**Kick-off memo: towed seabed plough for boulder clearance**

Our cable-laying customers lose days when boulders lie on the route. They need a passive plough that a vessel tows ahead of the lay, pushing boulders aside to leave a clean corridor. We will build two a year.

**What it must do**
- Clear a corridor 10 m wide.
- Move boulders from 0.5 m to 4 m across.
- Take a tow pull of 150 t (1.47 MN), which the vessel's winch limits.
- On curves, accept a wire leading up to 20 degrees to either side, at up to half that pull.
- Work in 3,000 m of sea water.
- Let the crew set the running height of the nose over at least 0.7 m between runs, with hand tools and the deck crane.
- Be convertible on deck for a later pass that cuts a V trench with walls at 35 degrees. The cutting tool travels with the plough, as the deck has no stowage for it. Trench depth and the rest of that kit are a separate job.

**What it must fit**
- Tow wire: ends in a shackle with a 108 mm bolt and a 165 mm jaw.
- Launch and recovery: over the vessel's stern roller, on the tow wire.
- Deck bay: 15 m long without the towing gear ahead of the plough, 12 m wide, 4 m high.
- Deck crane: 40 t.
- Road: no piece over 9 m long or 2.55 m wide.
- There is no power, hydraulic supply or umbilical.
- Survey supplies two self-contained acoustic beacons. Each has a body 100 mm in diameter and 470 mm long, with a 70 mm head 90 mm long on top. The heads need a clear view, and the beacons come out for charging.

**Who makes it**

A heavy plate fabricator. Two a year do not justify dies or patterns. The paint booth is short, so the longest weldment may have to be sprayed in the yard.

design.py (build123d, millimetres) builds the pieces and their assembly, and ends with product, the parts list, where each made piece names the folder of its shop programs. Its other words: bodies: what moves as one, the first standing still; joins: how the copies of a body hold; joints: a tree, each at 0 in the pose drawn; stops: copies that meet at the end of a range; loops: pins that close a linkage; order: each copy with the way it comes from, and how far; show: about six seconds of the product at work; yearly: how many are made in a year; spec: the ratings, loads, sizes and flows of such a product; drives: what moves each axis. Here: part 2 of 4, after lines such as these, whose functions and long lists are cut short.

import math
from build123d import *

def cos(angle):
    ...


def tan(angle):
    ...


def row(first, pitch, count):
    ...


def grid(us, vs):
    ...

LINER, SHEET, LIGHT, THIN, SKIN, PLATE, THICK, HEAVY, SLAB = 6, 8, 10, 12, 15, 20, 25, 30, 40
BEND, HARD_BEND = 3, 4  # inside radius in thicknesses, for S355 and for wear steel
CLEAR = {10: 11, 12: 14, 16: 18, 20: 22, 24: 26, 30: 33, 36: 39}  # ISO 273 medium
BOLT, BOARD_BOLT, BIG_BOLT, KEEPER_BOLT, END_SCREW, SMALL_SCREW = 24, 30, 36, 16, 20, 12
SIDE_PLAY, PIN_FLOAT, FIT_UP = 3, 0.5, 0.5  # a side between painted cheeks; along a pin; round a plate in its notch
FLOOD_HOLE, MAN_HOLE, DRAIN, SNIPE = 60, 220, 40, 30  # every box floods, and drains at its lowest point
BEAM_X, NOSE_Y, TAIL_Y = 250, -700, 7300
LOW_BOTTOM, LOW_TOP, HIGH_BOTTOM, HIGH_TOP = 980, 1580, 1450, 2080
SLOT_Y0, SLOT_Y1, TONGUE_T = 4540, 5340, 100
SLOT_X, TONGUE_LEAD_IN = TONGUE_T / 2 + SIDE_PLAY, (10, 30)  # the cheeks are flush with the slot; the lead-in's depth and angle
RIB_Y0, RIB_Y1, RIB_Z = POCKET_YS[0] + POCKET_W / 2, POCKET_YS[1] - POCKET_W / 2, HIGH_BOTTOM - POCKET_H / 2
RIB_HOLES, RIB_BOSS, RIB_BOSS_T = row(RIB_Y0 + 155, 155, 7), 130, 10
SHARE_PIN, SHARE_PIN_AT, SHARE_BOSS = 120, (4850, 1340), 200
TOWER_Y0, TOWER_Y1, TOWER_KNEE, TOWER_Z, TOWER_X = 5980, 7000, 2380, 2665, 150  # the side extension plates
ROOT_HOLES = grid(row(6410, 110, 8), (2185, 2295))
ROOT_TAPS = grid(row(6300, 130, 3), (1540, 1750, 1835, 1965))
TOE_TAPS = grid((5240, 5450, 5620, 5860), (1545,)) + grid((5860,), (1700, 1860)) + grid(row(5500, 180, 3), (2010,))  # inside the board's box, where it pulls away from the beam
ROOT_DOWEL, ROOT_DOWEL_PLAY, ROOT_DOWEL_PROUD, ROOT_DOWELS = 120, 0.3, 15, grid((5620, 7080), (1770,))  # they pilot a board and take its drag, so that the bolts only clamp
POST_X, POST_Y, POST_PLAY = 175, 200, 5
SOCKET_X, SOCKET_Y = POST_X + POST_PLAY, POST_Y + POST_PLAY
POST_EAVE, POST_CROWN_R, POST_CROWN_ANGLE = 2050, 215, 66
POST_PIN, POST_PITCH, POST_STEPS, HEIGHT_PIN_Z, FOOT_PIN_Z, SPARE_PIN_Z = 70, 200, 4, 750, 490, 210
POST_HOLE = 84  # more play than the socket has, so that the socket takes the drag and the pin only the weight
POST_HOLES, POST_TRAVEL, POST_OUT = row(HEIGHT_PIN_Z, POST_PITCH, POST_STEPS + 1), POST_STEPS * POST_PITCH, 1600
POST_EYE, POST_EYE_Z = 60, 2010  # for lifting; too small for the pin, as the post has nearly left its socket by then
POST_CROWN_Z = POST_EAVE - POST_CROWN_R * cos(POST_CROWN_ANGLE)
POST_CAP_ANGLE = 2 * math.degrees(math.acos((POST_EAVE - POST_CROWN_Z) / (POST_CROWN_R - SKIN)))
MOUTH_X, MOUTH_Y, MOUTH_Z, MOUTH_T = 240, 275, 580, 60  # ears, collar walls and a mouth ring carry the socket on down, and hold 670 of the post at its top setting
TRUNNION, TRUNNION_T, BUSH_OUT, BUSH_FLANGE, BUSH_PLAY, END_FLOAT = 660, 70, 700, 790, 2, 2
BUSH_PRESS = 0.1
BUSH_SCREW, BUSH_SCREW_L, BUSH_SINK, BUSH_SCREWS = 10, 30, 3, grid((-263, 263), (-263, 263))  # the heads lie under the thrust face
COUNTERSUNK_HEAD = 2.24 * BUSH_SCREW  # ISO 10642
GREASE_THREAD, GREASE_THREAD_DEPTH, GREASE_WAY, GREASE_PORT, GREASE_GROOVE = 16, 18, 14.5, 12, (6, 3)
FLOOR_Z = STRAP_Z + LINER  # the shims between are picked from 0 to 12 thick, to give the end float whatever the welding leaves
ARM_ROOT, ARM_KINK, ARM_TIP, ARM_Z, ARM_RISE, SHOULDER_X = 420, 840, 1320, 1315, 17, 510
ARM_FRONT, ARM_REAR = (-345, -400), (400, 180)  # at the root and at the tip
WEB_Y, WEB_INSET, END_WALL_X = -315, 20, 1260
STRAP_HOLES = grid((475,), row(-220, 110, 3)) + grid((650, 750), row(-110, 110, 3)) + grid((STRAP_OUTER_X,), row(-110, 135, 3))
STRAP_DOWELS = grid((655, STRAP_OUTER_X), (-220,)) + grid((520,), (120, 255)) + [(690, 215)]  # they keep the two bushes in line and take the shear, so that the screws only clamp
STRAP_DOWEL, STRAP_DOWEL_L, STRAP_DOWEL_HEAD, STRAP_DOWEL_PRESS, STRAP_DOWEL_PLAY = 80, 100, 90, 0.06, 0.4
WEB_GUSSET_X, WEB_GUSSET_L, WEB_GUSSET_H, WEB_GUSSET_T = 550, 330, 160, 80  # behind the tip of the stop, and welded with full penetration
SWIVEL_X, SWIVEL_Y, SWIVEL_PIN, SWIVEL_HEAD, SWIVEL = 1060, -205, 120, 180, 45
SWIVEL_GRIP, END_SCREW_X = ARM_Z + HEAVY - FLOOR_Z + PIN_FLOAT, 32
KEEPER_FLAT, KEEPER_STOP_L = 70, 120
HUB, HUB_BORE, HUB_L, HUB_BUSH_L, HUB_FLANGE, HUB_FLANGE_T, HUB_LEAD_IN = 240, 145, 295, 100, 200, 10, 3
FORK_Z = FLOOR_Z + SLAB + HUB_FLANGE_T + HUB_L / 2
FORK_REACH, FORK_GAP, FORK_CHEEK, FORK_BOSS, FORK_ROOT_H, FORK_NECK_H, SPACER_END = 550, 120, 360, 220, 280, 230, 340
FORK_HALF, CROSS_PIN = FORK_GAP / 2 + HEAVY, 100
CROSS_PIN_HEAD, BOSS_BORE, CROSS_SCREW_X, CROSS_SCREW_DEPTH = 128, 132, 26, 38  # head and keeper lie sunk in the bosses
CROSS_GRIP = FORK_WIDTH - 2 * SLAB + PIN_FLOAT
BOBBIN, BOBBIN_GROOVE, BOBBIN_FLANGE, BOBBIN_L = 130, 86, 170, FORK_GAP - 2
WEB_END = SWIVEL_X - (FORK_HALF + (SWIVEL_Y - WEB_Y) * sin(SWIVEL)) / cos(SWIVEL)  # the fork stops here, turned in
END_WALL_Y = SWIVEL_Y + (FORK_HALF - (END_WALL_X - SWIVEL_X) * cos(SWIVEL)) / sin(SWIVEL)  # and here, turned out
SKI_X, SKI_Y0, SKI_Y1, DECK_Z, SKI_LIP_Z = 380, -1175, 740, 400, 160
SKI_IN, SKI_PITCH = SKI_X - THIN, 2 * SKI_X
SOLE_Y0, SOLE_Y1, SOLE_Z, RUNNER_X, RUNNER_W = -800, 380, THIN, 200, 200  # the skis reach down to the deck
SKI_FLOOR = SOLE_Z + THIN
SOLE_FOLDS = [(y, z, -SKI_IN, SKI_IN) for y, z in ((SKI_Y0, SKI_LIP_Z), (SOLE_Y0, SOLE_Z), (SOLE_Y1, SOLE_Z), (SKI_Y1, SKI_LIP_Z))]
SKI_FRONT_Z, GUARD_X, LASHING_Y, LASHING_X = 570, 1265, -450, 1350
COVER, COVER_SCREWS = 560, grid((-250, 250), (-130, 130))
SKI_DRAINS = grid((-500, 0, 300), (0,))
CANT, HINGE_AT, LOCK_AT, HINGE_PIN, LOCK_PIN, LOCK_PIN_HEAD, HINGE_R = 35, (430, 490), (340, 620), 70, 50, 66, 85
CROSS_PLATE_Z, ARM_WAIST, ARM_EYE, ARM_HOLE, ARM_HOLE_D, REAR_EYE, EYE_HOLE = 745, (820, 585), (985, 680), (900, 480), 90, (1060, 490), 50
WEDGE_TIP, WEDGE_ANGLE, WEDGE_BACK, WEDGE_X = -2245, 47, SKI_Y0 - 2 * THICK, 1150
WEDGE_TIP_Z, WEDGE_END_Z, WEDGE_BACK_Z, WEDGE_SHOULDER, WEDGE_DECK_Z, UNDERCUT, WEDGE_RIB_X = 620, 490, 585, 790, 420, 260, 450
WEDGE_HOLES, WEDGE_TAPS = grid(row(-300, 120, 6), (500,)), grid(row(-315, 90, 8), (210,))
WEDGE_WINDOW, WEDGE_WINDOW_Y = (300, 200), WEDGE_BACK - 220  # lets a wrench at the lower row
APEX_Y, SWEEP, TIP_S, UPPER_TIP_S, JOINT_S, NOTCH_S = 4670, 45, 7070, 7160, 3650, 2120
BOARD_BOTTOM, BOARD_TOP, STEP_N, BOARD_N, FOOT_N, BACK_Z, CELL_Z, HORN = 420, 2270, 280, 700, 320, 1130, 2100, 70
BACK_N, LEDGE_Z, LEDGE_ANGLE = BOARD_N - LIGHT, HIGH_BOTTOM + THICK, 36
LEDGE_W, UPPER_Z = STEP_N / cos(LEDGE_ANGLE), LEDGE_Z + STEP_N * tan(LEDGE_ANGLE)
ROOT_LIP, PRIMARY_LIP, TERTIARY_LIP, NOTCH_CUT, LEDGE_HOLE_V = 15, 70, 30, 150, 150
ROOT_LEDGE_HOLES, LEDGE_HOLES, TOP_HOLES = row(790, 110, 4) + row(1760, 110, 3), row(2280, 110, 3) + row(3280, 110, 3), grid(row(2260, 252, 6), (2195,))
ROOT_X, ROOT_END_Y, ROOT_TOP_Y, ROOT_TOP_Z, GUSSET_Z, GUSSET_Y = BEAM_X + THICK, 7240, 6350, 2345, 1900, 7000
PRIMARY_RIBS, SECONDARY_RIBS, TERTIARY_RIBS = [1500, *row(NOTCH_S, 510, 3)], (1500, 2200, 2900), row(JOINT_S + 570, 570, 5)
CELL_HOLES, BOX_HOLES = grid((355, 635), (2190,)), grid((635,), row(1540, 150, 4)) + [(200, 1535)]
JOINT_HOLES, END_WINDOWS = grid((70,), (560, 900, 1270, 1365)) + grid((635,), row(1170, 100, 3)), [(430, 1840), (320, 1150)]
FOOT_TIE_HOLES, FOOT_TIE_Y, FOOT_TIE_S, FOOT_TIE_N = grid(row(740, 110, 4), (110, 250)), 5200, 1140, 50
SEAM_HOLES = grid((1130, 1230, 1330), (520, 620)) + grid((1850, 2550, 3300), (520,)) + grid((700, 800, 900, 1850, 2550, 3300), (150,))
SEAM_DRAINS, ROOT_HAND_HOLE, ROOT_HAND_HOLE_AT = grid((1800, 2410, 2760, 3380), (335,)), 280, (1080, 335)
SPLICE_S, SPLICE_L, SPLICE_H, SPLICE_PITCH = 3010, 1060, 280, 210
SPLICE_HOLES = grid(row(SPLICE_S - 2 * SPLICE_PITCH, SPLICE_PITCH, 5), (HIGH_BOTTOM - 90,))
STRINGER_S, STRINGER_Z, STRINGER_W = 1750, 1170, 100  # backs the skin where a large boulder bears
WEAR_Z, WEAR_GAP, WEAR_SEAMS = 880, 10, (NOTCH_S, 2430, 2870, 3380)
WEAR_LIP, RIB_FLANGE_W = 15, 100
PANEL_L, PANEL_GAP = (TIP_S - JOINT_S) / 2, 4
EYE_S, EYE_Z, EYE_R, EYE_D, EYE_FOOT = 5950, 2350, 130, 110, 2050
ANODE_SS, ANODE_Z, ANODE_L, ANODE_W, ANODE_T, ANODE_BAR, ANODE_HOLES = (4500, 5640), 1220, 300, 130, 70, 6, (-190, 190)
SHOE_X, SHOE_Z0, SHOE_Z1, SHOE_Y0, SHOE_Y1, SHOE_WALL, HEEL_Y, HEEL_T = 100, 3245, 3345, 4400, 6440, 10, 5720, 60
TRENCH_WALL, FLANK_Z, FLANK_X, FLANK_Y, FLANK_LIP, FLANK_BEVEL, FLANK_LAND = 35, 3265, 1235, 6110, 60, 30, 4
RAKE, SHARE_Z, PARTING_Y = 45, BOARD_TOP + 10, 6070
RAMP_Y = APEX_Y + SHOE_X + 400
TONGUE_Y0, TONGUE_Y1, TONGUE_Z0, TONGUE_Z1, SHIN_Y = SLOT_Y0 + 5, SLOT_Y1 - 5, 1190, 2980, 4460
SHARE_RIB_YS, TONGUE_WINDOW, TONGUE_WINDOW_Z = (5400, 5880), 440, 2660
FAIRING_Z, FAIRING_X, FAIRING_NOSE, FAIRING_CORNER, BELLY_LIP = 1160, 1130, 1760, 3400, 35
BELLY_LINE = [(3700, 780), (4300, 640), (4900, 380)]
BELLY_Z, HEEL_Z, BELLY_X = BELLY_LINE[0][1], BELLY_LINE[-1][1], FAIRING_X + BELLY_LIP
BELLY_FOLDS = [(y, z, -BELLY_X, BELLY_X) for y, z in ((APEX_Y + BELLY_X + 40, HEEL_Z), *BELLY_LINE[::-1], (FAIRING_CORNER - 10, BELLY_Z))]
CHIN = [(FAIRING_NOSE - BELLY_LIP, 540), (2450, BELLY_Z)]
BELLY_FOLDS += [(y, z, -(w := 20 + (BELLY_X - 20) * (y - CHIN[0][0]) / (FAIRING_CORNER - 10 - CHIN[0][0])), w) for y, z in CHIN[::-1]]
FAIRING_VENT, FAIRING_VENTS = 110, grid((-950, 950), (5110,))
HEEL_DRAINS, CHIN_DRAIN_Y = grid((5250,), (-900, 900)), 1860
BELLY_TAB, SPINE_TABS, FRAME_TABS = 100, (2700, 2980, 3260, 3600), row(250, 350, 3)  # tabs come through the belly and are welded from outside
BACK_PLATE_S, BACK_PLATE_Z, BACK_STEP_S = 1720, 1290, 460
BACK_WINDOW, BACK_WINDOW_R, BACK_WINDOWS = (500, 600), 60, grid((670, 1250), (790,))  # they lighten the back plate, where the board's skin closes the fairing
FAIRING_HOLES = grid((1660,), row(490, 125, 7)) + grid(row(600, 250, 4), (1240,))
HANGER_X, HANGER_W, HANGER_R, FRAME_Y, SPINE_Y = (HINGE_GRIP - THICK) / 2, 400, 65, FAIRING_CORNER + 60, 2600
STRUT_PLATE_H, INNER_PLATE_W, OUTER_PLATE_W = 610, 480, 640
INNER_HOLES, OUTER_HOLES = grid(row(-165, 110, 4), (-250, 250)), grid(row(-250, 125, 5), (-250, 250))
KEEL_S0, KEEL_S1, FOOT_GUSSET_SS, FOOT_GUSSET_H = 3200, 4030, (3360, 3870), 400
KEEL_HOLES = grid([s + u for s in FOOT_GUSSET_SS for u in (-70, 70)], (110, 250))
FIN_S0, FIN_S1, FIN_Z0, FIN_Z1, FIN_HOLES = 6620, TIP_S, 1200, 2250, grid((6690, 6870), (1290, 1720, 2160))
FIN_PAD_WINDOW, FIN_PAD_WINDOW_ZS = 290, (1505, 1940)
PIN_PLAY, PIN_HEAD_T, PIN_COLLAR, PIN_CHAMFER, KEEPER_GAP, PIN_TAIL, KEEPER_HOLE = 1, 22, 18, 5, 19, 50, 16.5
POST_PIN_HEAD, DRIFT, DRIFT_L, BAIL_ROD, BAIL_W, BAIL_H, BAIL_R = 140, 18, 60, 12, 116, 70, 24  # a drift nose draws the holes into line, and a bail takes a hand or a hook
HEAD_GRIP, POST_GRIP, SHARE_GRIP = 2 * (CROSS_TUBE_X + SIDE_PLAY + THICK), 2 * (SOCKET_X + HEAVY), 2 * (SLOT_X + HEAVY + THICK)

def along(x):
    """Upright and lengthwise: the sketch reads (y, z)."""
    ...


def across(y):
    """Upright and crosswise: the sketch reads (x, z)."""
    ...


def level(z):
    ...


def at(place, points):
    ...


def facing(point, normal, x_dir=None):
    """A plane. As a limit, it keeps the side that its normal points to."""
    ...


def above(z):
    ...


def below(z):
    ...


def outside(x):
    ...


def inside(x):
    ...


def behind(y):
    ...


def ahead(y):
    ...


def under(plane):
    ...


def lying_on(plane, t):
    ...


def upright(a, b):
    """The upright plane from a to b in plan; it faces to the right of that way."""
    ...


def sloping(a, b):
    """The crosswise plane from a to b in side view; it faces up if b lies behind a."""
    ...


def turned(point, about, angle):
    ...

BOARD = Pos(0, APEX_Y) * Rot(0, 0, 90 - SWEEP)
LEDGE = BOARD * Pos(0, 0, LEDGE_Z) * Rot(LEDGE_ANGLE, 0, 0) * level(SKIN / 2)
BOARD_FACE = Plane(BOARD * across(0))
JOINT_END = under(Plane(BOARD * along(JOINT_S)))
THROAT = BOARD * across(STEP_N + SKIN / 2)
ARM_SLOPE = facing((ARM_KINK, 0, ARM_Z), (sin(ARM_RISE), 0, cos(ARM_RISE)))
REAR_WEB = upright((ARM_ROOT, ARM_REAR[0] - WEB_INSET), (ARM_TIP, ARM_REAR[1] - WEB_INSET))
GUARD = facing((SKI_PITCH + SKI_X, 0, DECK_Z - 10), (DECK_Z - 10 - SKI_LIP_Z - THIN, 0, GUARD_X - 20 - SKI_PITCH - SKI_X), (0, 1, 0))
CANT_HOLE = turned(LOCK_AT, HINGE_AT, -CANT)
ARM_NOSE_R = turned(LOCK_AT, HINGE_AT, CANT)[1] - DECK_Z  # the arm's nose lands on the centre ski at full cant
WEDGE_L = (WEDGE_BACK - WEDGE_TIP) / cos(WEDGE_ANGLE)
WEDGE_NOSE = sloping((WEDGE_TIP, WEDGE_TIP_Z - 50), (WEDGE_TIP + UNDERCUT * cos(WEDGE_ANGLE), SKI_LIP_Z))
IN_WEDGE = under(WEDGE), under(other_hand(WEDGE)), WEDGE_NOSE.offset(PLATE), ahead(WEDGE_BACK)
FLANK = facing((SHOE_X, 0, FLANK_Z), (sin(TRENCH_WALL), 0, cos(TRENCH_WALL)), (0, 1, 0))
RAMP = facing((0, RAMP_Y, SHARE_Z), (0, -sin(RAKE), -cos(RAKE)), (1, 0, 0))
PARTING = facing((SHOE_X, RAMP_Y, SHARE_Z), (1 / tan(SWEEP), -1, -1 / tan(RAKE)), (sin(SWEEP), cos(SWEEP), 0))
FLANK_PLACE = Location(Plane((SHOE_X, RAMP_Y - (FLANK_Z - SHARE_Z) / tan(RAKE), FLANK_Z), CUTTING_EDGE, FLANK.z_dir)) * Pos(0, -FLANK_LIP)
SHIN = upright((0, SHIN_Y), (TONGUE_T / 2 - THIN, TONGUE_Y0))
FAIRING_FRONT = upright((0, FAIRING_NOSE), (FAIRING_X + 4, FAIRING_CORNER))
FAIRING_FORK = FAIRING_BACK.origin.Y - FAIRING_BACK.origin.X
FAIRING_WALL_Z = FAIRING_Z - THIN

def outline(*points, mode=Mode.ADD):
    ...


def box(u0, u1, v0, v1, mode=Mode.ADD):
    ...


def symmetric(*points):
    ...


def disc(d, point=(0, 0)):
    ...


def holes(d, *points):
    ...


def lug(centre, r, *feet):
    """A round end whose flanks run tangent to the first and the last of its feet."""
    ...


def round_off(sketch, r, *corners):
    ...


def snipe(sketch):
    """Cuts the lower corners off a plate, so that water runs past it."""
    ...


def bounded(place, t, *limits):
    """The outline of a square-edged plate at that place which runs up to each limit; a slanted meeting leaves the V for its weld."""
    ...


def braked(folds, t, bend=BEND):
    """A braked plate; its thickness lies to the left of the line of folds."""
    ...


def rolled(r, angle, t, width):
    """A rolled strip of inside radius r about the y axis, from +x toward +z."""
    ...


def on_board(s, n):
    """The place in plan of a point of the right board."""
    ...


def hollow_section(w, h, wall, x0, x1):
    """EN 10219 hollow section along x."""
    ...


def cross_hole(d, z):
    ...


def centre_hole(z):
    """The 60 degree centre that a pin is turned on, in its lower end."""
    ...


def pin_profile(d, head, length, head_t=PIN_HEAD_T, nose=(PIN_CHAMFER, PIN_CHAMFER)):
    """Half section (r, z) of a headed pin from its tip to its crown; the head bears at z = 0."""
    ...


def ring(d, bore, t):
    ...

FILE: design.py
def make_arm_floor():
    with BuildPart() as part:
        with BuildSketch():
            outline((ARM_ROOT, ARM_FRONT[0]), (ARM_TIP, ARM_FRONT[1]), (ARM_TIP, ARM_REAR[1]), (ARM_ROOT, ARM_REAR[0]))
            holes(SWIVEL_PIN, (SWIVEL_X, SWIVEL_Y))
            holes(BIG_BOLT, *STRAP_HOLES)
            holes(STRAP_DOWEL, *STRAP_DOWELS)
        extrude(amount=SLAB / 2, both=True)
    return part.part


def make_front_web():
    with BuildPart() as part:
        with BuildSketch():
            bounded(across(WEB_Y + HEAVY / 2), HEAVY, above(FLOOR_Z + SLAB), under(ARM_SLOPE), outside(ARM_ROOT), inside(WEB_END))
        extrude(amount=HEAVY / 2, both=True)
    return part.part


def make_web_gusset():
    with BuildPart() as part:
        with BuildSketch():
            outline((0, 0), (WEB_GUSSET_L, 0), (WEB_GUSSET_L, PLATE), (SLAB, WEB_GUSSET_H), (0, WEB_GUSSET_H))
        extrude(amount=WEB_GUSSET_T / 2, both=True)
    return part.part


def make_rear_web():
    with BuildPart() as part:
        with BuildSketch():
            place, ends = lying_on(REAR_WEB, HEAVY), (above(FLOOR_Z + SLAB), outside(ARM_ROOT), inside(END_WALL_X + SLAB))
            bounded(place, HEAVY, *ends, under(ARM_SLOPE), inside(ARM_KINK + 100))
            bounded(place, HEAVY, *ends, below(ARM_Z))
        extrude(amount=HEAVY / 2, both=True)
    return part.part


def make_pocket_wall():
    with BuildPart() as part:
        with BuildSketch():
            bounded(along(WEB_END - THICK / 2), THICK, above(FLOOR_Z + SLAB), under(ARM_SLOPE), behind(WEB_Y + HEAVY), REAR_WEB.offset(HEAVY))
        extrude(amount=THICK / 2, both=True)
    return part.part


def make_arm_end_wall():
    with BuildPart() as part:
        with BuildSketch():
            bounded(along(END_WALL_X + THICK / 2), THICK, above(FLOOR_Z + SLAB), below(ARM_Z), behind(END_WALL_Y), REAR_WEB.offset(HEAVY))
        extrude(amount=THICK / 2, both=True)
    return part.part


def make_steering_bush():
    """Flanged composite bush; the flange lies on the thrust ring, and a groove leads the grease round the bore."""
    with BuildPart() as part:
        with BuildSketch():
            disc(BUSH_FLANGE)
        extrude(amount=-PLATE)
        with BuildSketch():
            disc(BUSH_OUT + BUSH_PRESS)
        extrude(amount=SLAB)
        chamfer(part.edges().sort_by(Axis.Z)[-1], 1)
        Hole((TRUNNION + BUSH_PLAY) / 2)
        with Locations((0, 0, SLAB / 2)):
            Cylinder((TRUNNION + BUSH_PLAY) / 2 + GREASE_GROOVE[1], GREASE_GROOVE[0], mode=Mode.SUBTRACT)
        with BuildSketch(Plane.XZ):
            disc(GREASE_PORT, (0, SLAB / 2))
        extrude(amount=BUSH_OUT, mode=Mode.SUBTRACT)
        with Locations(*at(level(-PLATE) * Rot(180, 0, 0), BUSH_SCREWS)):
            CounterSinkHole(CLEAR[BUSH_SCREW] / 2, COUNTERSUNK_HEAD / 2 + BUSH_SINK, PLATE, 90)
    return part.part


# ---- Tow forks ----
def make_fork_hub():
    with BuildPart() as part:
        Cylinder(HUB / 2, HUB_L)
        Hole(HUB_BORE / 2)
        chamfer(part.edges().filter_by(GeomType.CIRCLE).sort_by(SortBy.RADIUS)[:2], HUB_LEAD_IN)
    return part.part


def make_fork_spacer():
    with BuildPart() as part:
        with BuildSketch():
            box(HUB / 2, SPACER_END, -FORK_NECK_H / 2, FORK_NECK_H / 2)
        extrude(amount=FORK_GAP / 2, both=True)
    return part.part


def make_fork_side():
    with BuildPart() as part:
        with BuildSketch():
            root = math.sqrt(HUB**2 - FORK_GAP**2) / 2
            outline((root, -FORK_ROOT_H / 2), (FORK_REACH, -FORK_NECK_H / 2), (FORK_REACH, FORK_NECK_H / 2), (root, FORK_ROOT_H / 2))
            disc(FORK_CHEEK, (FORK_REACH, 0))
            holes(CROSS_PIN, (FORK_REACH, 0))
        extrude(amount=HEAVY / 2, both=True)
    return part.part


def make_fork_cheek():
    with BuildPart() as part:
        with BuildSketch():
            disc(FORK_CHEEK - PLATE)
            holes(CROSS_PIN, (0, 0))
        extrude(amount=SLAB / 2, both=True)
    return part.part


def make_fork_boss():
    """Guards the cross pin's head, or its keeper."""
    return ring(FORK_BOSS, BOSS_BORE, SLAB)


SWIVEL_BUSH_PROFILE = [(HUB_BORE / 2 - 1, -HUB_BUSH_L), (HUB_BORE / 2 + 0.04, 3 - HUB_BUSH_L), (HUB_BORE / 2 + 0.04, 0), (HUB_FLANGE / 2, 0), (HUB_FLANGE / 2, HUB_FLANGE_T)]
SWIVEL_PIN_PROFILE = pin_profile(SWIVEL_PIN, SWIVEL_HEAD, SWIVEL_GRIP, HEAVY)
CROSS_PIN_PROFILE = pin_profile(CROSS_PIN, CROSS_PIN_HEAD, CROSS_GRIP)
GREASE_Z, END_SCREW_DEPTH = FORK_Z - ARM_Z - HEAVY + HUB_L / 2 - HUB_BUSH_L - GREASE_PORT / 2, 45


def make_swivel_bush():
    with BuildPart() as part:
        with BuildSketch(Plane.XZ):
            outline((SWIVEL_PIN / 2, -HUB_BUSH_L), *SWIVEL_BUSH_PROFILE, (SWIVEL_PIN / 2, HUB_FLANGE_T))
        revolve(axis=Axis.Z)
    return part.part


def make_swivel_pin():
    """Grease goes down the middle and out between the two bushes."""
    with BuildPart() as part:
        with BuildSketch(Plane.XZ):
            outline((0, -SWIVEL_GRIP), *SWIVEL_PIN_PROFILE, (0, HEAVY))
        revolve(axis=Axis.Z)
        with Locations((0, 0, HEAVY)):
            CounterBoreHole(GREASE_WAY / 2, GREASE_THREAD / 2, GREASE_THREAD_DEPTH, HEAVY - GREASE_Z + GREASE_PORT / 2)
        cross_hole(GREASE_PORT, GREASE_Z)
        centre_hole(-SWIVEL_GRIP)
        with Locations(*at(Pos(0, 0, -SWIVEL_GRIP) * Rot(180, 0, 0), grid((-END_SCREW_X, END_SCREW_X), (0,)))):
            Hole(END_SCREW / 2, END_SCREW_DEPTH)
    return part.part


def make_swivel_keeper():
    with BuildPart() as part:
        with BuildSketch():
            disc(SWIVEL_HEAD)
            box(-SWIVEL_HEAD, SWIVEL_HEAD, KEEPER_FLAT, SWIVEL_HEAD, Mode.SUBTRACT)
            holes(CLEAR[END_SCREW], (-END_SCREW_X, 0), (END_SCREW_X, 0))
        extrude(amount=SKIN / 2, both=True)
    return part.part


def make_keeper_stop():
    with BuildPart() as part:
        with BuildSketch():
            box(-KEEPER_STOP_L / 2, KEEPER_STOP_L / 2, KEEPER_FLAT + PIN_PLAY, KEEPER_FLAT + PIN_PLAY + SLAB)
        extrude(amount=PLATE / 2, both=True)
    return part.part


def make_link_bobbin():
    """Seats the master link and turns on the cross pin."""
    with BuildPart() as part:
        with BuildSketch(Plane.XZ):
            box(CROSS_PIN / 2, BOBBIN_FLANGE / 2, -BOBBIN_L / 2, BOBBIN_L / 2)
            holes(BOBBIN_GROOVE, ((BOBBIN + BOBBIN_GROOVE) / 2, 0))
        revolve(axis=Axis.Z)
    return part.part


def make_cross_pin():
    """Free to turn with its keeper, so that no tow load comes on the screws."""
    with BuildPart() as part:
        with BuildSketch(Plane.XZ):
            outline((0, -CROSS_GRIP), *CROSS_PIN_PROFILE, (0, PIN_HEAD_T))
        revolve(axis=Axis.Z)
        centre_hole(-CROSS_GRIP)
        with Locations(*at(Pos(0, 0, -CROSS_GRIP) * Rot(180, 0, 0), grid((-CROSS_SCREW_X, CROSS_SCREW_X), (0,)))):
            Hole(KEEPER_BOLT / 2, CROSS_SCREW_DEPTH)
    return part.part


def make_cross_pin_keeper():
    with BuildPart() as part:
        with BuildSketch():
            disc(CROSS_PIN_HEAD)
            holes(CLEAR[KEEPER_BOLT], (-CROSS_SCREW_X, 0), (CROSS_SCREW_X, 0))
        extrude(amount=SKIN / 2, both=True)
    return part.part


# ---- Skid post ----
def make_post_side():
    """Stands on the ski's floor, over a runner."""
    with BuildPart() as part:
        with BuildSketch():
            disc(2 * POST_CROWN_R, (0, POST_CROWN_Z))
            box(-POST_CROWN_R, POST_CROWN_R, 0, POST_EAVE, Mode.SUBTRACT)
            box(-POST_Y, POST_Y, SKI_FLOOR, POST_EAVE)
            holes(POST_PIN, *grid((0,), (SPARE_PIN_Z, FOOT_PIN_Z)))
            holes(POST_HOLE, *grid((0,), POST_HOLES))
            holes(POST_EYE, (0, POST_EYE_Z))
        extrude(amount=THICK / 2, both=True)
    return part.part


def make_post_face():
    with BuildPart() as part:
        with BuildSketch():
            box(THICK - POST_X, POST_X - THICK, SKI_FLOOR, POST_EAVE)
        extrude(amount=SLAB / 2, both=True)
    return part.part


def make_post_cap():
    return rolled(POST_CROWN_R - SKIN, POST_CAP_ANGLE, SKIN, 2 * (POST_X - THICK))


def make_foot_packer():
    """Picked to suit, driven down before or behind the post's foot and tacked to the deck, so that the ski's socket takes the drag."""
    with BuildPart() as part:
        with BuildSketch():
            box(-POST_X, POST_X, SKI_FLOOR, DECK_Z + LIGHT)
        extrude(amount=POST_PLAY / 2, both=True)
    return part.part


# ---- Skis: three like boxes, each with a socket for a post ----
def make_ski_sole():
    with BuildPart() as part:
        add(braked(SOLE_FOLDS, THIN, HARD_BEND))
        with BuildSketch():
            for point in SKI_DRAINS:
                disc(DRAIN, point)
        extrude(amount=SKI_FLOOR, mode=Mode.SUBTRACT)
    return part.part


def make_ski_runner():
    """Takes the wear, and is renewed."""
    with BuildPart() as part:
        with BuildSketch() as sketch:
            box(-RUNNER_W / 2, RUNNER_W / 2, SOLE_Y0 + 30, SOLE_Y1 - 30)
            fillet(sketch.vertices(), 40)
        extrude(amount=SOLE_Z / 2, both=True)
    return part.part


def make_ski_side():
    with BuildPart() as part:
        with BuildSketch():
            outline(*[(y, z) for y, z, _, _ in SOLE_FOLDS], (SKI_Y1, DECK_Z), (SKI_Y0, DECK_Z))
            holes(POST_PIN_HEAD + 2 * SIDE_PLAY, (0, SPARE_PIN_Z))
        extrude(amount=THIN / 2, both=True)
    return part.part


def make_ski_deck():
    with BuildPart() as part:
        with BuildSketch():
            box(-SKI_IN, SKI_IN, SKI_Y0, SKI_Y1)
            Rectangle(POST_GRIP, 2 * SOCKET_Y, mode=Mode.SUBTRACT)
            holes(SMALL_SCREW, *COVER_SCREWS)
        extrude(amount=THIN / 2, both=True)
    return part.part


def make_ski_rib():
    with BuildPart() as part:
        with BuildSketch() as sketch:
            box(-SKI_IN, SKI_IN, SKI_FLOOR, DECK_Z - THIN)
            snipe(sketch)
            holes(2 * FLOOD_HOLE, *grid((-285, 285), (SPARE_PIN_Z,)))
        extrude(amount=SKIN / 2, both=True)
    return part.part


def make_ski_tail():
    with BuildPart() as part:
        with BuildSketch():
            box(-SKI_X, SKI_X, SKI_LIP_Z, DECK_Z)
            holes(FLOOD_HOLE, *grid((-250, 250), (SKI_LIP_Z + 80,)))
        extrude(amount=THIN / 2, both=True)
    return part.part


def make_centre_socket_cheek():
    with BuildPart() as part:
        with BuildSketch():
            box(-SOCKET_Y, SOCKET_Y, SKI_FLOOR, MOUTH_Z)
            holes(POST_PIN, (0, FOOT_PIN_Z))
        extrude(amount=HEAVY / 2, both=True)
    return part.part


def make_outer_socket_cheek():
    with BuildPart() as part:
        with BuildSketch():
            box(-SOCKET_Y, SOCKET_Y, SKI_FLOOR, DECK_Z)
            holes(POST_PIN, (0, SPARE_PIN_Z))
        extrude(amount=HEAVY / 2, both=True)
    return part.part


def make_socket_cover():
    with BuildPart() as part:
        with BuildSketch():
            RectangleRounded(COVER, 2 * SOCKET_Y + 40, 20)
            holes(CLEAR[SMALL_SCREW], *COVER_SCREWS)
        extrude(amount=SHEET / 2, both=True)
    return part.part


def make_centre_ski_front():
    with BuildPart() as part:
        with BuildSketch():
            box(-SKI_X, SKI_X, SKI_LIP_Z, SKI_FRONT_Z)
            holes(CLEAR[BOLT], *WEDGE_HOLES)
            holes(BOLT, *WEDGE_TAPS)
        extrude(amount=THICK / 2, both=True)
    return part.part


def make_outer_ski_front():
    with BuildPart() as part:
        with BuildSketch():
            outline((SKI_X, SKI_LIP_Z), (GUARD_X, SKI_LIP_Z), (WEDGE_X + 30, WEDGE_END_Z - 40), (WEDGE_SHOULDER, WEDGE_BACK_Z), (HINGE_AT[0] + 40, WEDGE_BACK_Z), (SKI_X, DECK_Z))
        extrude(amount=PLATE / 2, both=True)
    return part.part

def make_ski_guard():
    with BuildPart() as part:
        with BuildSketch():
            bounded(lying_on(GUARD, THIN), THIN, outside(SKI_PITCH + SKI_X), above(SKI_LIP_Z + THIN), behind(SKI_Y0), ahead(SKI_Y1))
        extrude(amount=THIN / 2, both=True)
    return part.part


def make_ski_lip():
    with BuildPart() as part:
        with BuildSketch():
            box(SKI_PITCH + SKI_X, GUARD_X + PLATE, SKI_Y0, SKI_Y1 + 100)
        extrude(amount=THIN / 2, both=True)
    return part.part


def make_lashing_lug():
    with BuildPart() as part:
        with BuildSketch():
            lug((LASHING_X, LASHING_Y), 60, (GUARD_X + PLATE, LASHING_Y + 130), (GUARD_X + PLATE, LASHING_Y - 130))
            holes(EYE_HOLE, (LASHING_X, LASHING_Y))
        extrude(amount=THICK / 2, both=True)
    return part.part


def make_cross_plate():
    """Carries both front hinge pins and both lock pins."""
    with BuildPart() as part:
        with BuildSketch() as sketch:
            corner = (HINGE_AT[0] + HINGE_R, HINGE_AT[1] - HINGE_R)
            symmetric((SKI_X - 10, DECK_Z), (SKI_X - 10, corner[1]), corner, (corner[0], LOCK_AT[1] + 30), (SKI_X, CROSS_PLATE_Z))
            round_off(sketch, HINGE_R, corner, (-corner[0], corner[1]))
            holes(HINGE_PIN, HINGE_AT, (-HINGE_AT[0], HINGE_AT[1]))
            holes(LOCK_PIN, LOCK_AT, (-LOCK_AT[0], LOCK_AT[1]))
        extrude(amount=HEAVY / 2, both=True)
    return part.part


def make_hinge_lug():
    with BuildPart() as part:
        with BuildSketch():
            lug(HINGE_AT, HINGE_R, (SKI_X - 200, DECK_Z), (SKI_X - 10, DECK_Z), (SKI_X - 10, HINGE_AT[1] - HINGE_R))
            holes(HINGE_PIN, HINGE_AT)
        extrude(amount=HEAVY / 2, both=True)
    return part.part


def make_front_ski_arm():
    """One lock hole holds the ski flat, the other canted to the trench wall."""
    with BuildPart() as part:
        with BuildSketch():
            outline((SKI_X, DECK_Z), (ARM_HOLE[0], DECK_Z), ARM_WAIST, turned((LOCK_AT[0], LOCK_AT[1] + ARM_NOSE_R), LOCK_AT, -18), (SKI_X, LOCK_AT[1]))
            disc(2 * ARM_NOSE_R, LOCK_AT)
            disc(2 * HINGE_R, HINGE_AT)
            lug(ARM_EYE, HINGE_R, (ARM_WAIST[0] - 140, DECK_Z), (SKI_PITCH + SKI_X - 20, DECK_Z))
            holes(HINGE_PIN, HINGE_AT)
            holes(LOCK_PIN, LOCK_AT, CANT_HOLE)
            holes(ARM_HOLE_D, ARM_HOLE)
            holes(EYE_HOLE, ARM_EYE)
        extrude(amount=SLAB / 2, both=True)
    return part.part


def make_rear_ski_arm():
    with BuildPart() as part:
        with BuildSketch():
            lug(HINGE_AT, HINGE_R, (HINGE_AT[0] + 30, DECK_Z), (ARM_HOLE[0], DECK_Z), (ARM_HOLE[0], DECK_Z + 60))
            lug(REAR_EYE, HINGE_R - 10, (ARM_WAIST[0], DECK_Z), (SKI_PITCH + SKI_X - 10, DECK_Z))
            holes(HINGE_PIN, HINGE_AT)
            holes(EYE_HOLE, REAR_EYE)
        extrude(amount=SLAB / 2, both=True)
    return part.part


# ---- Wedge head ----
def make_wedge_face():
    with BuildPart() as part:
        with BuildSketch():
            with BuildLine():
                Polyline((UNDERCUT, SKI_LIP_Z), (WEDGE_L, SKI_LIP_Z), (WEDGE_L, WEDGE_END_Z), (0, WEDGE_TIP_Z), (0, WEDGE_TIP_Z - 120))
                RadiusArc((0, WEDGE_TIP_Z - 120), (UNDERCUT, SKI_LIP_Z), -360)
            make_face()
        extrude(amount=PLATE / 2, both=True)
    return part.part


def make_wedge_nose():
    with BuildPart() as part:
        with BuildSketch():
            bounded(lying_on(WEDGE_NOSE, PLATE), PLATE, *IN_WEDGE[:2], above(SKI_LIP_Z - 10))
        extrude(amount=PLATE / 2, both=True)
    return part.part


def make_wedge_back():
    with BuildPart() as part:
        with BuildSketch():
            symmetric((WEDGE_X, SKI_LIP_Z), (WEDGE_X, WEDGE_END_Z - 30), (WEDGE_SHOULDER, WEDGE_BACK_Z))
            holes(CLEAR[BOLT], *WEDGE_HOLES, *WEDGE_TAPS)
        extrude(amount=THICK / 2, both=True)
    return part.part


def make_wedge_sole():
    with BuildPart() as part:
        with BuildSketch():
            bounded(level(SKI_LIP_Z + THIN / 2), THIN, *IN_WEDGE)
            holes(FLOOD_HOLE, *grid((-WEDGE_RIB_X - 200, -WEDGE_RIB_X / 2, WEDGE_RIB_X / 2, WEDGE_RIB_X + 200), (WEDGE_BACK - 120,)))
        extrude(amount=THIN / 2, both=True)
    return part.part


def make_wedge_deck():
    with BuildPart() as part:
        with BuildSketch():
            bounded(level(WEDGE_DECK_Z - THIN / 2), THIN, *IN_WEDGE)
            with Locations(*grid((-WEDGE_RIB_X / 2, WEDGE_RIB_X / 2), (WEDGE_WINDOW_Y,))):
                RectangleRounded(*WEDGE_WINDOW, FLOOD_HOLE, mode=Mode.SUBTRACT)
        extrude(amount=THIN / 2, both=True)
    return part.part


def wedge_rib(x):
    with BuildPart() as part:
        with BuildSketch():
            bounded(along(x), THIN, *IN_WEDGE, above(SKI_LIP_Z + THIN), below(WEDGE_DECK_Z - THIN))
        extrude(amount=THIN / 2, both=True)
    return part.part


def make_wedge_centre_rib():
    return wedge_rib(0)


def make_wedge_side_rib():
    return wedge_rib(WEDGE_RIB_X)


# ---- Share ----
def make_share_tongue():
    with BuildPart() as part:
        with BuildSketch():
            outline((TONGUE_Y0, HIGH_BOTTOM - 100), (TONGUE_Y0 + 130, TONGUE_Z0), (TONGUE_Y1 - 300, TONGUE_Z0), (TONGUE_Y1, HIGH_BOTTOM - 50), (TONGUE_Y1, TONGUE_Z1), (TONGUE_Y0, TONGUE_Z1))
            holes(SHARE_PIN, SHARE_PIN_AT)
            holes(TONGUE_WINDOW, ((TONGUE_Y0 + TONGUE_Y1) / 2, TONGUE_WINDOW_Z))
        extrude(amount=TONGUE_T / 2, both=True)
        depth, angle = TONGUE_LEAD_IN
        with BuildSketch(Plane.YZ):
            for way in (1, -1):
                outline(*[(TONGUE_Z0, way * (TONGUE_T / 2 - depth)), (TONGUE_Z0 + depth / tan(angle), way * TONGUE_T / 2), (TONGUE_Z0, way * TONGUE_T / 2)][::way])
        extrude(amount=TONGUE_Y1, mode=Mode.SUBTRACT)
    return part.part


def make_share_centre_rib():
    """Its rear step bears on the side extension plates' cover."""
    with BuildPart() as part:
        with BuildSketch():
            bounded(along(0), PLATE, under(RAMP), above(SHARE_Z + 10), below(SHOE_Z0), ahead(TOWER_Y0 - 2 * SKIN))
            outline((TOWER_Y0 - 200, TOWER_Z + SKIN), (SHOE_Y1 - 200, TOWER_Z + SKIN), (SHOE_Y1 - 40, SHOE_Z0), (TOWER_Y0 - 200, SHOE_Z0))
        extrude(amount=PLATE / 2, both=True)
    return part.part


def make_share_shoe():
    return hollow_section(2 * SHOE_X, SHOE_Z1 - SHOE_Z0, SHOE_WALL, SHOE_Y0, SHOE_Y1)


def make_share_point():
    with BuildPart() as part:
        with BuildSketch():
            bounded(along(0), 2 * SHOE_X, under(RAMP.offset(2 * PLATE)), above(SHOE_Z0), below(SHOE_Z1), ahead(SHOE_Y0))
        extrude(amount=SHOE_X, both=True)
    return part.part


def make_share_heel():
    with BuildPart() as part:
        with BuildSketch():
            with Locations((0, (HEEL_Y + SHOE_Y1) / 2)):
                RectangleRounded(2 * SHOE_X - PLATE, SHOE_Y1 - HEEL_Y, 20)
        extrude(amount=HEEL_T / 2, both=True)
    return part.part


def make_share_ramp():
    with BuildPart() as part:
        with BuildSketch():
            place = lying_on(RAMP, PLATE)
            bounded(place, PLATE, above(SHARE_Z), below(SHOE_Z0), inside(SHOE_X), outside(-SHOE_X))
            box(-TONGUE_T / 2 - 1, TONGUE_T / 2 + 1, -100, (RAMP_Y - TONGUE_Y0) / cos(RAKE) + 1, Mode.SUBTRACT)
        extrude(amount=PLATE / 2, both=True)
    return part.part


def make_parting_plate():
    with BuildPart() as part:
        with BuildSketch():
            bounded(lying_on(PARTING, PLATE), PLATE, above(SHARE_Z), outside(SHOE_X), under(FLANK), ahead(PARTING_Y))
        extrude(amount=PLATE / 2, both=True)
    return part.part


def make_share_flank_right():
    """Its leading edge, along x, is bevelled to cut the trench wall."""
    with BuildPart() as part:
        with BuildSketch():
            bounded(FLANK_PLACE * level(PLATE / 2), PLATE, outside(SHOE_X), inside(FLANK_X), under(Plane(FLANK_PLACE * across(0))), upright((SHOE_X, SHOE_Y1 - 40), (FLANK_X, FLANK_Y)))
        extrude(amount=PLATE)
        with BuildSketch(Plane.YZ):
            outline((0, FLANK_LAND), ((PLATE - FLANK_LAND) / tan(FLANK_BEVEL), PLATE), (0, PLATE))
        extrude(amount=SHOE_Y1, both=True, mode=Mode.SUBTRACT)
    return part.part


def make_share_flank_left():
    with BuildPart() as part:
        add(make_share_flank_right())
        mirror(about=Plane.XZ, mode=Mode.REPLACE)
    return part.part


def share_rib(y):
    with BuildPart() as part:
        with BuildSketch():
            bounded(across(y), SKIN, outside(TONGUE_T / 2 + PLATE), above(SHARE_Z + 10), below(SHOE_Z0), under(FLANK), under(PARTING))
            holes(MAN_HOLE, (300, 2800))
        extrude(amount=SKIN / 2, both=True)
    return part.part


def make_front_share_rib():
    return share_rib(SHARE_RIB_YS[0])


def make_rear_share_rib():
    return share_rib(SHARE_RIB_YS[1])


def make_shin_plate():
    with BuildPart() as part:
        with BuildSketch():
            bounded(lying_on(SHIN, THIN), THIN, outside(0), ahead(TONGUE_Y0), above(BOARD_TOP), RAMP.offset(PLATE))
        extrude(amount=THIN / 2, both=True)
    return part.part


# ---- Belly fairing ----
def make_belly():
    """Concave, to ride the stern roller; forked to follow the boards. It drains at the heel and at the chin."""
    with BuildPart() as part:
        add(braked(BELLY_FOLDS, THIN, HARD_BEND))
        fork, slot = BELLY_LINE[-1][0] + 100, (BELLY_TAB + 2 * FIT_UP, THIN + 2 * FIT_UP)
        with BuildSketch():
            outline((fork, APEX_Y + 60 - fork), (fork + BELLY_X, APEX_Y + 60 - fork - BELLY_X), (fork + BELLY_X, fork + BELLY_X - APEX_Y - 60), (fork, fork - APEX_Y - 60))
            for point in HEEL_DRAINS:
                disc(2 * FLOOD_HOLE, point)
            with Locations(*grid(SPINE_TABS, (-HANGER_X, HANGER_X))):
                Rectangle(*slot)
            with Locations(*[(FRAME_Y, way * x) for x in FRAME_TABS for way in (1, -1)]):
                Rectangle(*slot[::-1])
        extrude(amount=FAIRING_Z, mode=Mode.SUBTRACT)
        (y0, z0), (y1, z1) = CHIN
        with Locations(facing((CHIN_DRAIN_Y, 0, z0 + (z1 - z0) * (CHIN_DRAIN_Y - y0) / (y1 - y0)), (z0 - z1, 0, y1 - y0))):
            Hole(FLOOD_HOLE / 2, THIN)
    return part.part


def make_fairing_top():
    with BuildPart() as part:
        with BuildSketch():
            outline((0, FAIRING_NOSE), (FAIRING_X, FAIRING_CORNER), (FAIRING_X, FAIRING_FORK + FAIRING_X), (0, FAIRING_FORK), (-FAIRING_X, FAIRING_FORK + FAIRING_X), (-FAIRING_X, FAIRING_CORNER))
            holes(FLOOD_HOLE, *grid((-120, 120), (FAIRING_CORNER - 600, FAIRING_CORNER + 600)))
            holes(FAIRING_VENT, *FAIRING_VENTS)
        extrude(amount=THIN / 2, both=True)
    return part.part


def make_fairing_front():
    with BuildPart() as part:
        with BuildSketch():
            for foot in (above(BELLY_Z), sloping(*CHIN)):
                bounded(lying_on(FAIRING_FRONT, -THIN), THIN, foot, below(FAIRING_WALL_Z), outside(0), ahead(FAIRING_CORNER))
        extrude(amount=THIN / 2, both=True)
    return part.part


def make_fairing_side():
    with BuildPart() as part:
        with BuildSketch() as sketch:
            (y, z), end = BELLY_LINE[-1], FAIRING_FORK + FAIRING_X - THIN
            outline((FAIRING_CORNER, BELLY_Z), *BELLY_LINE, (end, HEEL_Z), (end, FAIRING_WALL_Z), (FAIRING_CORNER, FAIRING_WALL_Z))
            round_off(sketch, (HARD_BEND + 1) * THIN, (y, z))
        extrude(amount=THIN / 2, both=True)
    return part.part


def make_fairing_back():
    with BuildPart() as part:
        with BuildSketch():
            place = lying_on(BOARD_FACE, PLATE)
            bounded(place, PLATE, outside(0), under(Plane(BOARD * along(BACK_PLATE_S))), below(FAIRING_Z), above(HEEL_Z), sloping(*BELLY_LINE[1:]).offset(1.5))
            box(BACK_STEP_S, BACK_PLATE_S, BELLY_Z, BACK_PLATE_Z)
            holes(CLEAR[BOARD_BOLT], *FAIRING_HOLES)
            with Locations(*BACK_WINDOWS):
                RectangleRounded(*BACK_WINDOW, BACK_WINDOW_R, mode=Mode.SUBTRACT)
        extrude(amount=PLATE / 2, both=True)
    return part.part


def belly_tabs(places):
    with Locations(*grid(places, (BELLY_Z - THIN / 2,))):
        Rectangle(BELLY_TAB, THIN)


def make_fairing_frame():
    with BuildPart() as part:
        with BuildSketch():
            box(HANGER_X + THIN / 2, FAIRING_X - THIN, BELLY_Z, FAIRING_WALL_Z)
            belly_tabs(FRAME_TABS)
            holes(MAN_HOLE, *grid(row(350, 500, 2), ((BELLY_Z + FAIRING_WALL_Z) / 2,)))
        extrude(amount=THIN / 2, both=True)
    return part.part


def make_fairing_spine():
    """Stands under a hanger and leads its load into the belly."""
    with BuildPart() as part:
        with BuildSketch():
            box(SPINE_Y, BELLY_LINE[0][0], BELLY_Z, FAIRING_WALL_Z)
            belly_tabs(SPINE_TABS)
        extrude(amount=THIN / 2, both=True)
    return part.part


def make_fairing_hanger():
    with BuildPart() as part:
        with BuildSketch():
            lug((RIB_HOLES[0], RIB_Z), HANGER_R, (RIB_HOLES[0] - HANGER_W / 2, FAIRING_Z), (RIB_HOLES[0] + HANGER_W / 2, FAIRING_Z))
            holes(HINGE_PIN, (RIB_HOLES[0], RIB_Z))
        extrude(amount=THICK / 2, both=True)
    return part.part


# ---- Boards ----
def upper_profile(top):
    """A board's ribs above the seam: up the back, over to the upper skin and down the ledge."""
    return [(BACK_N, top), (STEP_N + SKIN, top), (STEP_N + SKIN, UPPER_Z), (STEP_N, UPPER_Z), (SKIN, LEDGE_Z + SKIN * tan(LEDGE_ANGLE))]


def stringer_notch():
    box(0, SKIN + STRINGER_W, STRINGER_Z - SKIN / 2 - FIT_UP, STRINGER_Z + SKIN / 2 + FIT_UP, Mode.SUBTRACT)


def board_plane(n):
    """Keeps what lies ahead of n."""
    return Plane(BOARD * across(n))


def station(s):
    """Keeps what lies beyond s."""
    return Plane(BOARD * along(s))


LOWER_PROFILE = [(SKIN, BOARD_BOTTOM + PLATE), (FOOT_N, BOARD_BOTTOM + PLATE), (BACK_N, BACK_Z)]
RIB_EDGE = BOARD * Location(sloping(*LOWER_PROFILE[1:])) * level(-THIN / 2)
ROOTED = outside(ROOT_X), JOINT_END
RIB_HOLES_AT = [(490, 1820), (320, 1150)]


def make_primary_root():
    with BuildPart() as part:
        with BuildSketch():
            face, step = APEX_Y + BEAM_X, APEX_Y + BEAM_X + STEP_N / cos(SWEEP)
            outline((face, HIGH_BOTTOM), (ROOT_END_Y, HIGH_BOTTOM), (ROOT_END_Y, ROOT_TOP_Z), (ROOT_TOP_Y, ROOT_TOP_Z), (ROOT_TOP_Y - 100, BOARD_TOP), (step, BOARD_TOP), (step, UPPER_Z + PLATE), (face, LEDGE_Z + PLATE))
            holes(CLEAR[BOLT], *ROOT_HOLES, *ROOT_TAPS, *TOE_TAPS)
            holes(ROOT_DOWEL, *ROOT_DOWELS)
        extrude(amount=THICK / 2, both=True)
    return part.part


def make_primary_floor():
    with BuildPart() as part:
        with BuildSketch():
            bounded(BOARD * level(0), THICK, *ROOTED, under(BOARD_FACE), board_plane(BACK_N))
            holes(BOLT, *SEAM_HOLES)
            holes(MAN_HOLE, *SEAM_DRAINS)
            holes(ROOT_HAND_HOLE, ROOT_HAND_HOLE_AT)
        extrude(amount=THICK / 2, both=True)
    return part.part


def make_primary_rib():
    with BuildPart() as part:
        with BuildSketch():
            outline((SKIN, LEDGE_Z), (BACK_N, LEDGE_Z), *upper_profile(CELL_Z))
            holes(MAN_HOLE, RIB_HOLES_AT[0])
        extrude(amount=LIGHT / 2, both=True)
    return part.part


def make_primary_end():
    with BuildPart() as part:
        with BuildSketch():
            outline((SKIN, LEDGE_Z), (BACK_N, LEDGE_Z), *upper_profile(BOARD_TOP))
            holes(CLEAR[BOARD_BOLT], *CELL_HOLES, *BOX_HOLES)
            holes(MAN_HOLE, END_WINDOWS[0])
        extrude(amount=THICK / 2, both=True)
    return part.part


def make_root_skin():
    with BuildPart() as part:
        with BuildSketch():
            bounded(THROAT, SKIN, outside(ROOT_X), under(station(NOTCH_S)), above(UPPER_Z), below(BOARD_TOP))
        extrude(amount=SKIN / 2, both=True)
    return part.part


def make_primary_skin():
    with BuildPart() as part:
        with BuildSketch():
            box(NOTCH_S, JOINT_S, UPPER_Z, BOARD_TOP)
            holes(CLEAR[BOLT], *TOP_HOLES)
        extrude(amount=SKIN / 2, both=True)
    return part.part


def make_root_ledge():
    with BuildPart() as part:
        with BuildSketch():
            bounded(LEDGE, SKIN, outside(ROOT_X), under(station(NOTCH_S - 25)), Plane(LEDGE * across(LEDGE_W)), under(Plane(LEDGE * across(-ROOT_LIP))))
            holes(CLEAR[BOLT], *grid(ROOT_LEDGE_HOLES, (LEDGE_HOLE_V,)))
        extrude(amount=SKIN / 2, both=True)
    return part.part


def make_primary_ledge():
    with BuildPart() as part:
        with BuildSketch():
            outline((NOTCH_S + NOTCH_CUT, -PRIMARY_LIP), (JOINT_S, -PRIMARY_LIP), (JOINT_S, LEDGE_W), (NOTCH_S + 25, LEDGE_W), (NOTCH_S, LEDGE_HOLE_V))
            holes(CLEAR[BOLT], *grid(LEDGE_HOLES, (LEDGE_HOLE_V,)))
        extrude(amount=SKIN / 2, both=True)
    return part.part


def make_primary_back():
    with BuildPart() as part:
        with BuildSketch():
            bounded(BOARD * across(BACK_N + LIGHT / 2), LIGHT, *ROOTED, above(HIGH_BOTTOM), below(BOARD_TOP))
        extrude(amount=LIGHT / 2, both=True)
    return part.part


def make_primary_cell_floor():
    with BuildPart() as part:
        with BuildSketch():
            bounded(BOARD * level(0), SHEET, outside(ROOT_X), under(station(JOINT_S - THICK)), under(board_plane(STEP_N + SKIN)), board_plane(BACK_N))
            holes(FLOOD_HOLE, *grid([s + 255 for s in PRIMARY_RIBS], (RIB_HOLES_AT[0][0],)))
        extrude(amount=SHEET / 2, both=True)
    return part.part


def make_cell_rib():
    """One rung of the ladder along a board's top edge."""
    with BuildPart() as part:
        with BuildSketch():
            box(STEP_N + SKIN, BACK_N, CELL_Z + SHEET, BOARD_TOP)
        extrude(amount=LIGHT / 2, both=True)
    return part.part


def make_root_gusset():
    with BuildPart() as part:
        with BuildSketch():
            bounded(level(GUSSET_Z), SKIN, outside(ROOT_X), under(board_plane(BOARD_N)), ahead(GUSSET_Y))
            holes(MAN_HOLE, (ROOT_X + 320, GUSSET_Y - 320))
        extrude(amount=SKIN / 2, both=True)
    return part.part


def make_splice_plate():
    with BuildPart() as part:
        with BuildSketch():
            with Locations((SPLICE_S, HIGH_BOTTOM)):
                Rectangle(SPLICE_L, SPLICE_H)
            holes(CLEAR[BOLT], *SPLICE_HOLES)
        extrude(amount=PLATE / 2, both=True)
    return part.part


def make_secondary_root():
    with BuildPart() as part:
        with BuildSketch():
            face = APEX_Y + ROOT_X
            outline((face, BOARD_BOTTOM), (face + (FOOT_N + PLATE) / cos(SWEEP), BOARD_BOTTOM), (face + (BOARD_N + PLATE) / cos(SWEEP), BACK_Z), (face + (BOARD_N + PLATE) / cos(SWEEP), HIGH_BOTTOM), (face, HIGH_BOTTOM))
        extrude(amount=SKIN / 2, both=True)
    return part.part


def make_secondary_skin():
    with BuildPart() as part:
        with BuildSketch():
            bounded(BOARD * across(SKIN / 2), SKIN, *ROOTED, above(BOARD_BOTTOM), below(HIGH_BOTTOM))
            holes(CLEAR[BOARD_BOLT], *FAIRING_HOLES)
        extrude(amount=SKIN / 2, both=True)
    return part.part


def make_secondary_top():
    with BuildPart() as part:
        with BuildSketch():
            bounded(BOARD * level(0), PLATE, *ROOTED, under(board_plane(SKIN)), board_plane(BACK_N))
            holes(CLEAR[BOLT], *SEAM_HOLES)
            holes(MAN_HOLE, *SEAM_DRAINS)
            holes(ROOT_HAND_HOLE, ROOT_HAND_HOLE_AT)
        extrude(amount=PLATE / 2, both=True)
    return part.part


def make_secondary_foot():
    with BuildPart() as part:
        with BuildSketch():
            bounded(BOARD * level(0), PLATE, *ROOTED, under(board_plane(SKIN)), board_plane(FOOT_N))
            holes(CLEAR[BOARD_BOLT], *KEEL_HOLES[:4])
            holes(CLEAR[BOLT], *FOOT_TIE_HOLES)
        extrude(amount=PLATE / 2, both=True)
    return part.part


def make_foot_gusset():
    """Stiffens a board's foot between the keel's bolts."""
    with BuildPart() as part:
        with BuildSketch():
            foot, top = BOARD_BOTTOM + PLATE, BOARD_BOTTOM + PLATE + FOOT_GUSSET_H
            outline((SKIN, foot), (FOOT_N, foot), (FOOT_N, foot + 100), (SKIN + 100, top), (SKIN, top))
        extrude(amount=SKIN / 2, both=True)
    return part.part


def make_foot_tie():
    """Joins the feet of both secondary boards, which the soil tries to spread."""
    with BuildPart() as part:
        with BuildSketch():
            symmetric((FOOT_TIE_Y - APEX_Y - FOOT_TIE_N / cos(SWEEP), FOOT_TIE_Y), on_board(FOOT_TIE_S, FOOT_TIE_N), on_board(FOOT_TIE_S, FOOT_N))
            holes(CLEAR[BOLT], *[(way * x, y) for x, y in (on_board(*point) for point in FOOT_TIE_HOLES) for way in (1, -1)])
        extrude(amount=SKIN / 2, both=True)
    return part.part


def make_secondary_back():
    with BuildPart() as part:
        with BuildSketch():
            bounded(BOARD * across(BACK_N + LIGHT / 2), LIGHT, *ROOTED, above(BACK_Z), below(HIGH_BOTTOM))
            holes(CLEAR[BOLT], *SPLICE_HOLES)
        extrude(amount=LIGHT / 2, both=True)
    return part.part


def make_secondary_rib():
    with BuildPart() as part:
        with BuildSketch():
            outline(*LOWER_PROFILE, (BACK_N, HIGH_BOTTOM - PLATE), (SKIN, HIGH_BOTTOM - PLATE))
            holes(MAN_HOLE, RIB_HOLES_AT[1])
            stringer_notch()
        extrude(amount=LIGHT / 2, both=True)
    return part.part


def make_rib_flange():
    with BuildPart() as part:
        with BuildSketch():
            box(-RIB_FLANGE_W / 2, RIB_FLANGE_W / 2, 0, math.dist(*LOWER_PROFILE[1:]))
        extrude(amount=THIN / 2, both=True)
    return part.part


def stringer(start, end):
    with BuildPart() as part:
        with BuildSketch():
            box(start, end, SKIN, SKIN + STRINGER_W)
        extrude(amount=SKIN / 2, both=True)
    return part.part


def make_secondary_stringer():
    return stringer(STRINGER_S, JOINT_S - THICK)


def make_tertiary_stringer():
    return stringer(JOINT_S + THICK, TIP_S - THIN)


def make_secondary_end():
    with BuildPart() as part:
        with BuildSketch():
            outline(*LOWER_PROFILE, (BACK_N, HIGH_BOTTOM - PLATE), (SKIN, HIGH_BOTTOM - PLATE))
            holes(CLEAR[BOARD_BOLT], *JOINT_HOLES)
            holes(MAN_HOLE, END_WINDOWS[1])
        extrude(amount=THICK / 2, both=True)
    return part.part


def wear_plate(length):
    with BuildPart() as part:
        with BuildSketch():
            box(WEAR_GAP / 2, length - WEAR_GAP / 2, BOARD_BOTTOM - WEAR_LIP, WEAR_Z)
        extrude(amount=THIN / 2, both=True)
    return part.part


def make_short_wear_plate():
    return wear_plate(WEAR_SEAMS[1] - WEAR_SEAMS[0])


def make_inner_wear_plate():
    return wear_plate(WEAR_SEAMS[2] - WEAR_SEAMS[1])


def make_middle_wear_plate():
    return wear_plate(WEAR_SEAMS[3] - WEAR_SEAMS[2])


def make_outer_wear_plate():
    return wear_plate(PANEL_L)


def make_tertiary_rib():
    with BuildPart() as part:
        with BuildSketch():
            outline(*LOWER_PROFILE, *upper_profile(CELL_Z))
            holes(MAN_HOLE, *RIB_HOLES_AT)
            stringer_notch()
        extrude(amount=LIGHT / 2, both=True)
    return part.part


def make_tertiary_end():
    """A hand reaches the nuts in the primary board through its upper window."""
    with BuildPart() as part:
        with BuildSketch():
            outline(*LOWER_PROFILE, *upper_profile(BOARD_TOP))
            holes(CLEAR[BOARD_BOLT], *CELL_HOLES, *BOX_HOLES, *JOINT_HOLES)
            holes(MAN_HOLE, *END_WINDOWS)
        extrude(amount=THICK / 2, both=True)
    return part.part


def make_tertiary_tip():
    with BuildPart() as part:
        with BuildSketch():
            outline(*LOWER_PROFILE, *upper_profile(BOARD_TOP))
        extrude(amount=THIN / 2, both=True)
    return part.part


def make_tertiary_lower_skin():
    with BuildPart() as part:
        with BuildSketch():
            box(0, PANEL_L - PANEL_GAP / 2, BOARD_BOTTOM, LEDGE_Z)
        extrude(amount=SKIN / 2, both=True)
    return part.part


def make_tertiary_upper_skin():
    with BuildPart() as part:
        with BuildSketch():
            outline((JOINT_S, UPPER_Z), (UPPER_TIP_S, UPPER_Z), (UPPER_TIP_S, BOARD_TOP + HORN), (UPPER_TIP_S - 30, BOARD_TOP + HORN), (TIP_S, BOARD_TOP), (JOINT_S, BOARD_TOP))
        extrude(amount=SKIN / 2, both=True)
    return part.part


def make_tertiary_ledge():
    with BuildPart() as part:
        with BuildSketch():
            outline((JOINT_S, -TERTIARY_LIP), (TIP_S, -TERTIARY_LIP), (UPPER_TIP_S, LEDGE_W), (JOINT_S, LEDGE_W))
        extrude(amount=SKIN / 2, both=True)
    return part.part


def make_tertiary_foot():
    with BuildPart() as part:
        with BuildSketch():
            box(JOINT_S, TIP_S, SKIN, FOOT_N)
            holes(CLEAR[BOARD_BOLT], *KEEL_HOLES[4:])
        extrude(amount=PLATE / 2, both=True)
    return part.part


def make_tertiary_back():
    with BuildPart() as part:
        with BuildSketch():
            box(JOINT_S, TIP_S, BACK_Z, BOARD_TOP)
            holes(CLEAR[KEEPER_BOLT], *[(s + u, ANODE_Z) for s in ANODE_SS for u in ANODE_HOLES])
        extrude(amount=LIGHT / 2, both=True)
    return part.part


def make_tertiary_cell_floor():
    with BuildPart() as part:
        with BuildSketch():
            box(JOINT_S + THICK, TIP_S - THIN, STEP_N + SKIN, BACK_N)
            holes(FLOOD_HOLE, *grid([s - 285 for s in (*TERTIARY_RIBS, TIP_S)], (RIB_HOLES_AT[0][0],)))
        extrude(amount=SHEET / 2, both=True)
    return part.part


def pad_frame(t, hole):
    with BuildPart() as part:
        with BuildSketch():
            Rectangle(OUTER_PLATE_W, STRUT_PLATE_H)
            RectangleRounded(OUTER_PLATE_W - 280, STRUT_PLATE_H - 240, 60, mode=Mode.SUBTRACT)
            holes(hole, *OUTER_HOLES)
        extrude(amount=t / 2, both=True)
    return part.part


def make_strut_pad():
    return pad_frame(SLAB, BOARD_BOLT)


def make_strut_packer():
    return pad_frame(LINER, CLEAR[BIG_BOLT])

def make_fin_pad():
    with BuildPart() as part:
        with BuildSketch():
            box(FIN_S0, FIN_S1, FIN_Z0, FIN_Z1)
            with Locations(*grid(((FIN_S0 + FIN_S1) / 2,), FIN_PAD_WINDOW_ZS)):
                RectangleRounded(FIN_PAD_WINDOW, FIN_PAD_WINDOW, 60, mode=Mode.SUBTRACT)
            holes(BOLT, *FIN_HOLES)
        extrude(amount=HEAVY / 2, both=True)
    return part.part


def make_lifting_eye():
    with BuildPart() as part:
        with BuildSketch():
            lug((EYE_S, EYE_Z), EYE_R, (EYE_S - 2 * EYE_R, EYE_FOOT), (EYE_S + 2 * EYE_R, EYE_FOOT))
            holes(EYE_D, (EYE_S, EYE_Z))
        extrude(amount=SLAB / 2, both=True)
    return part.part
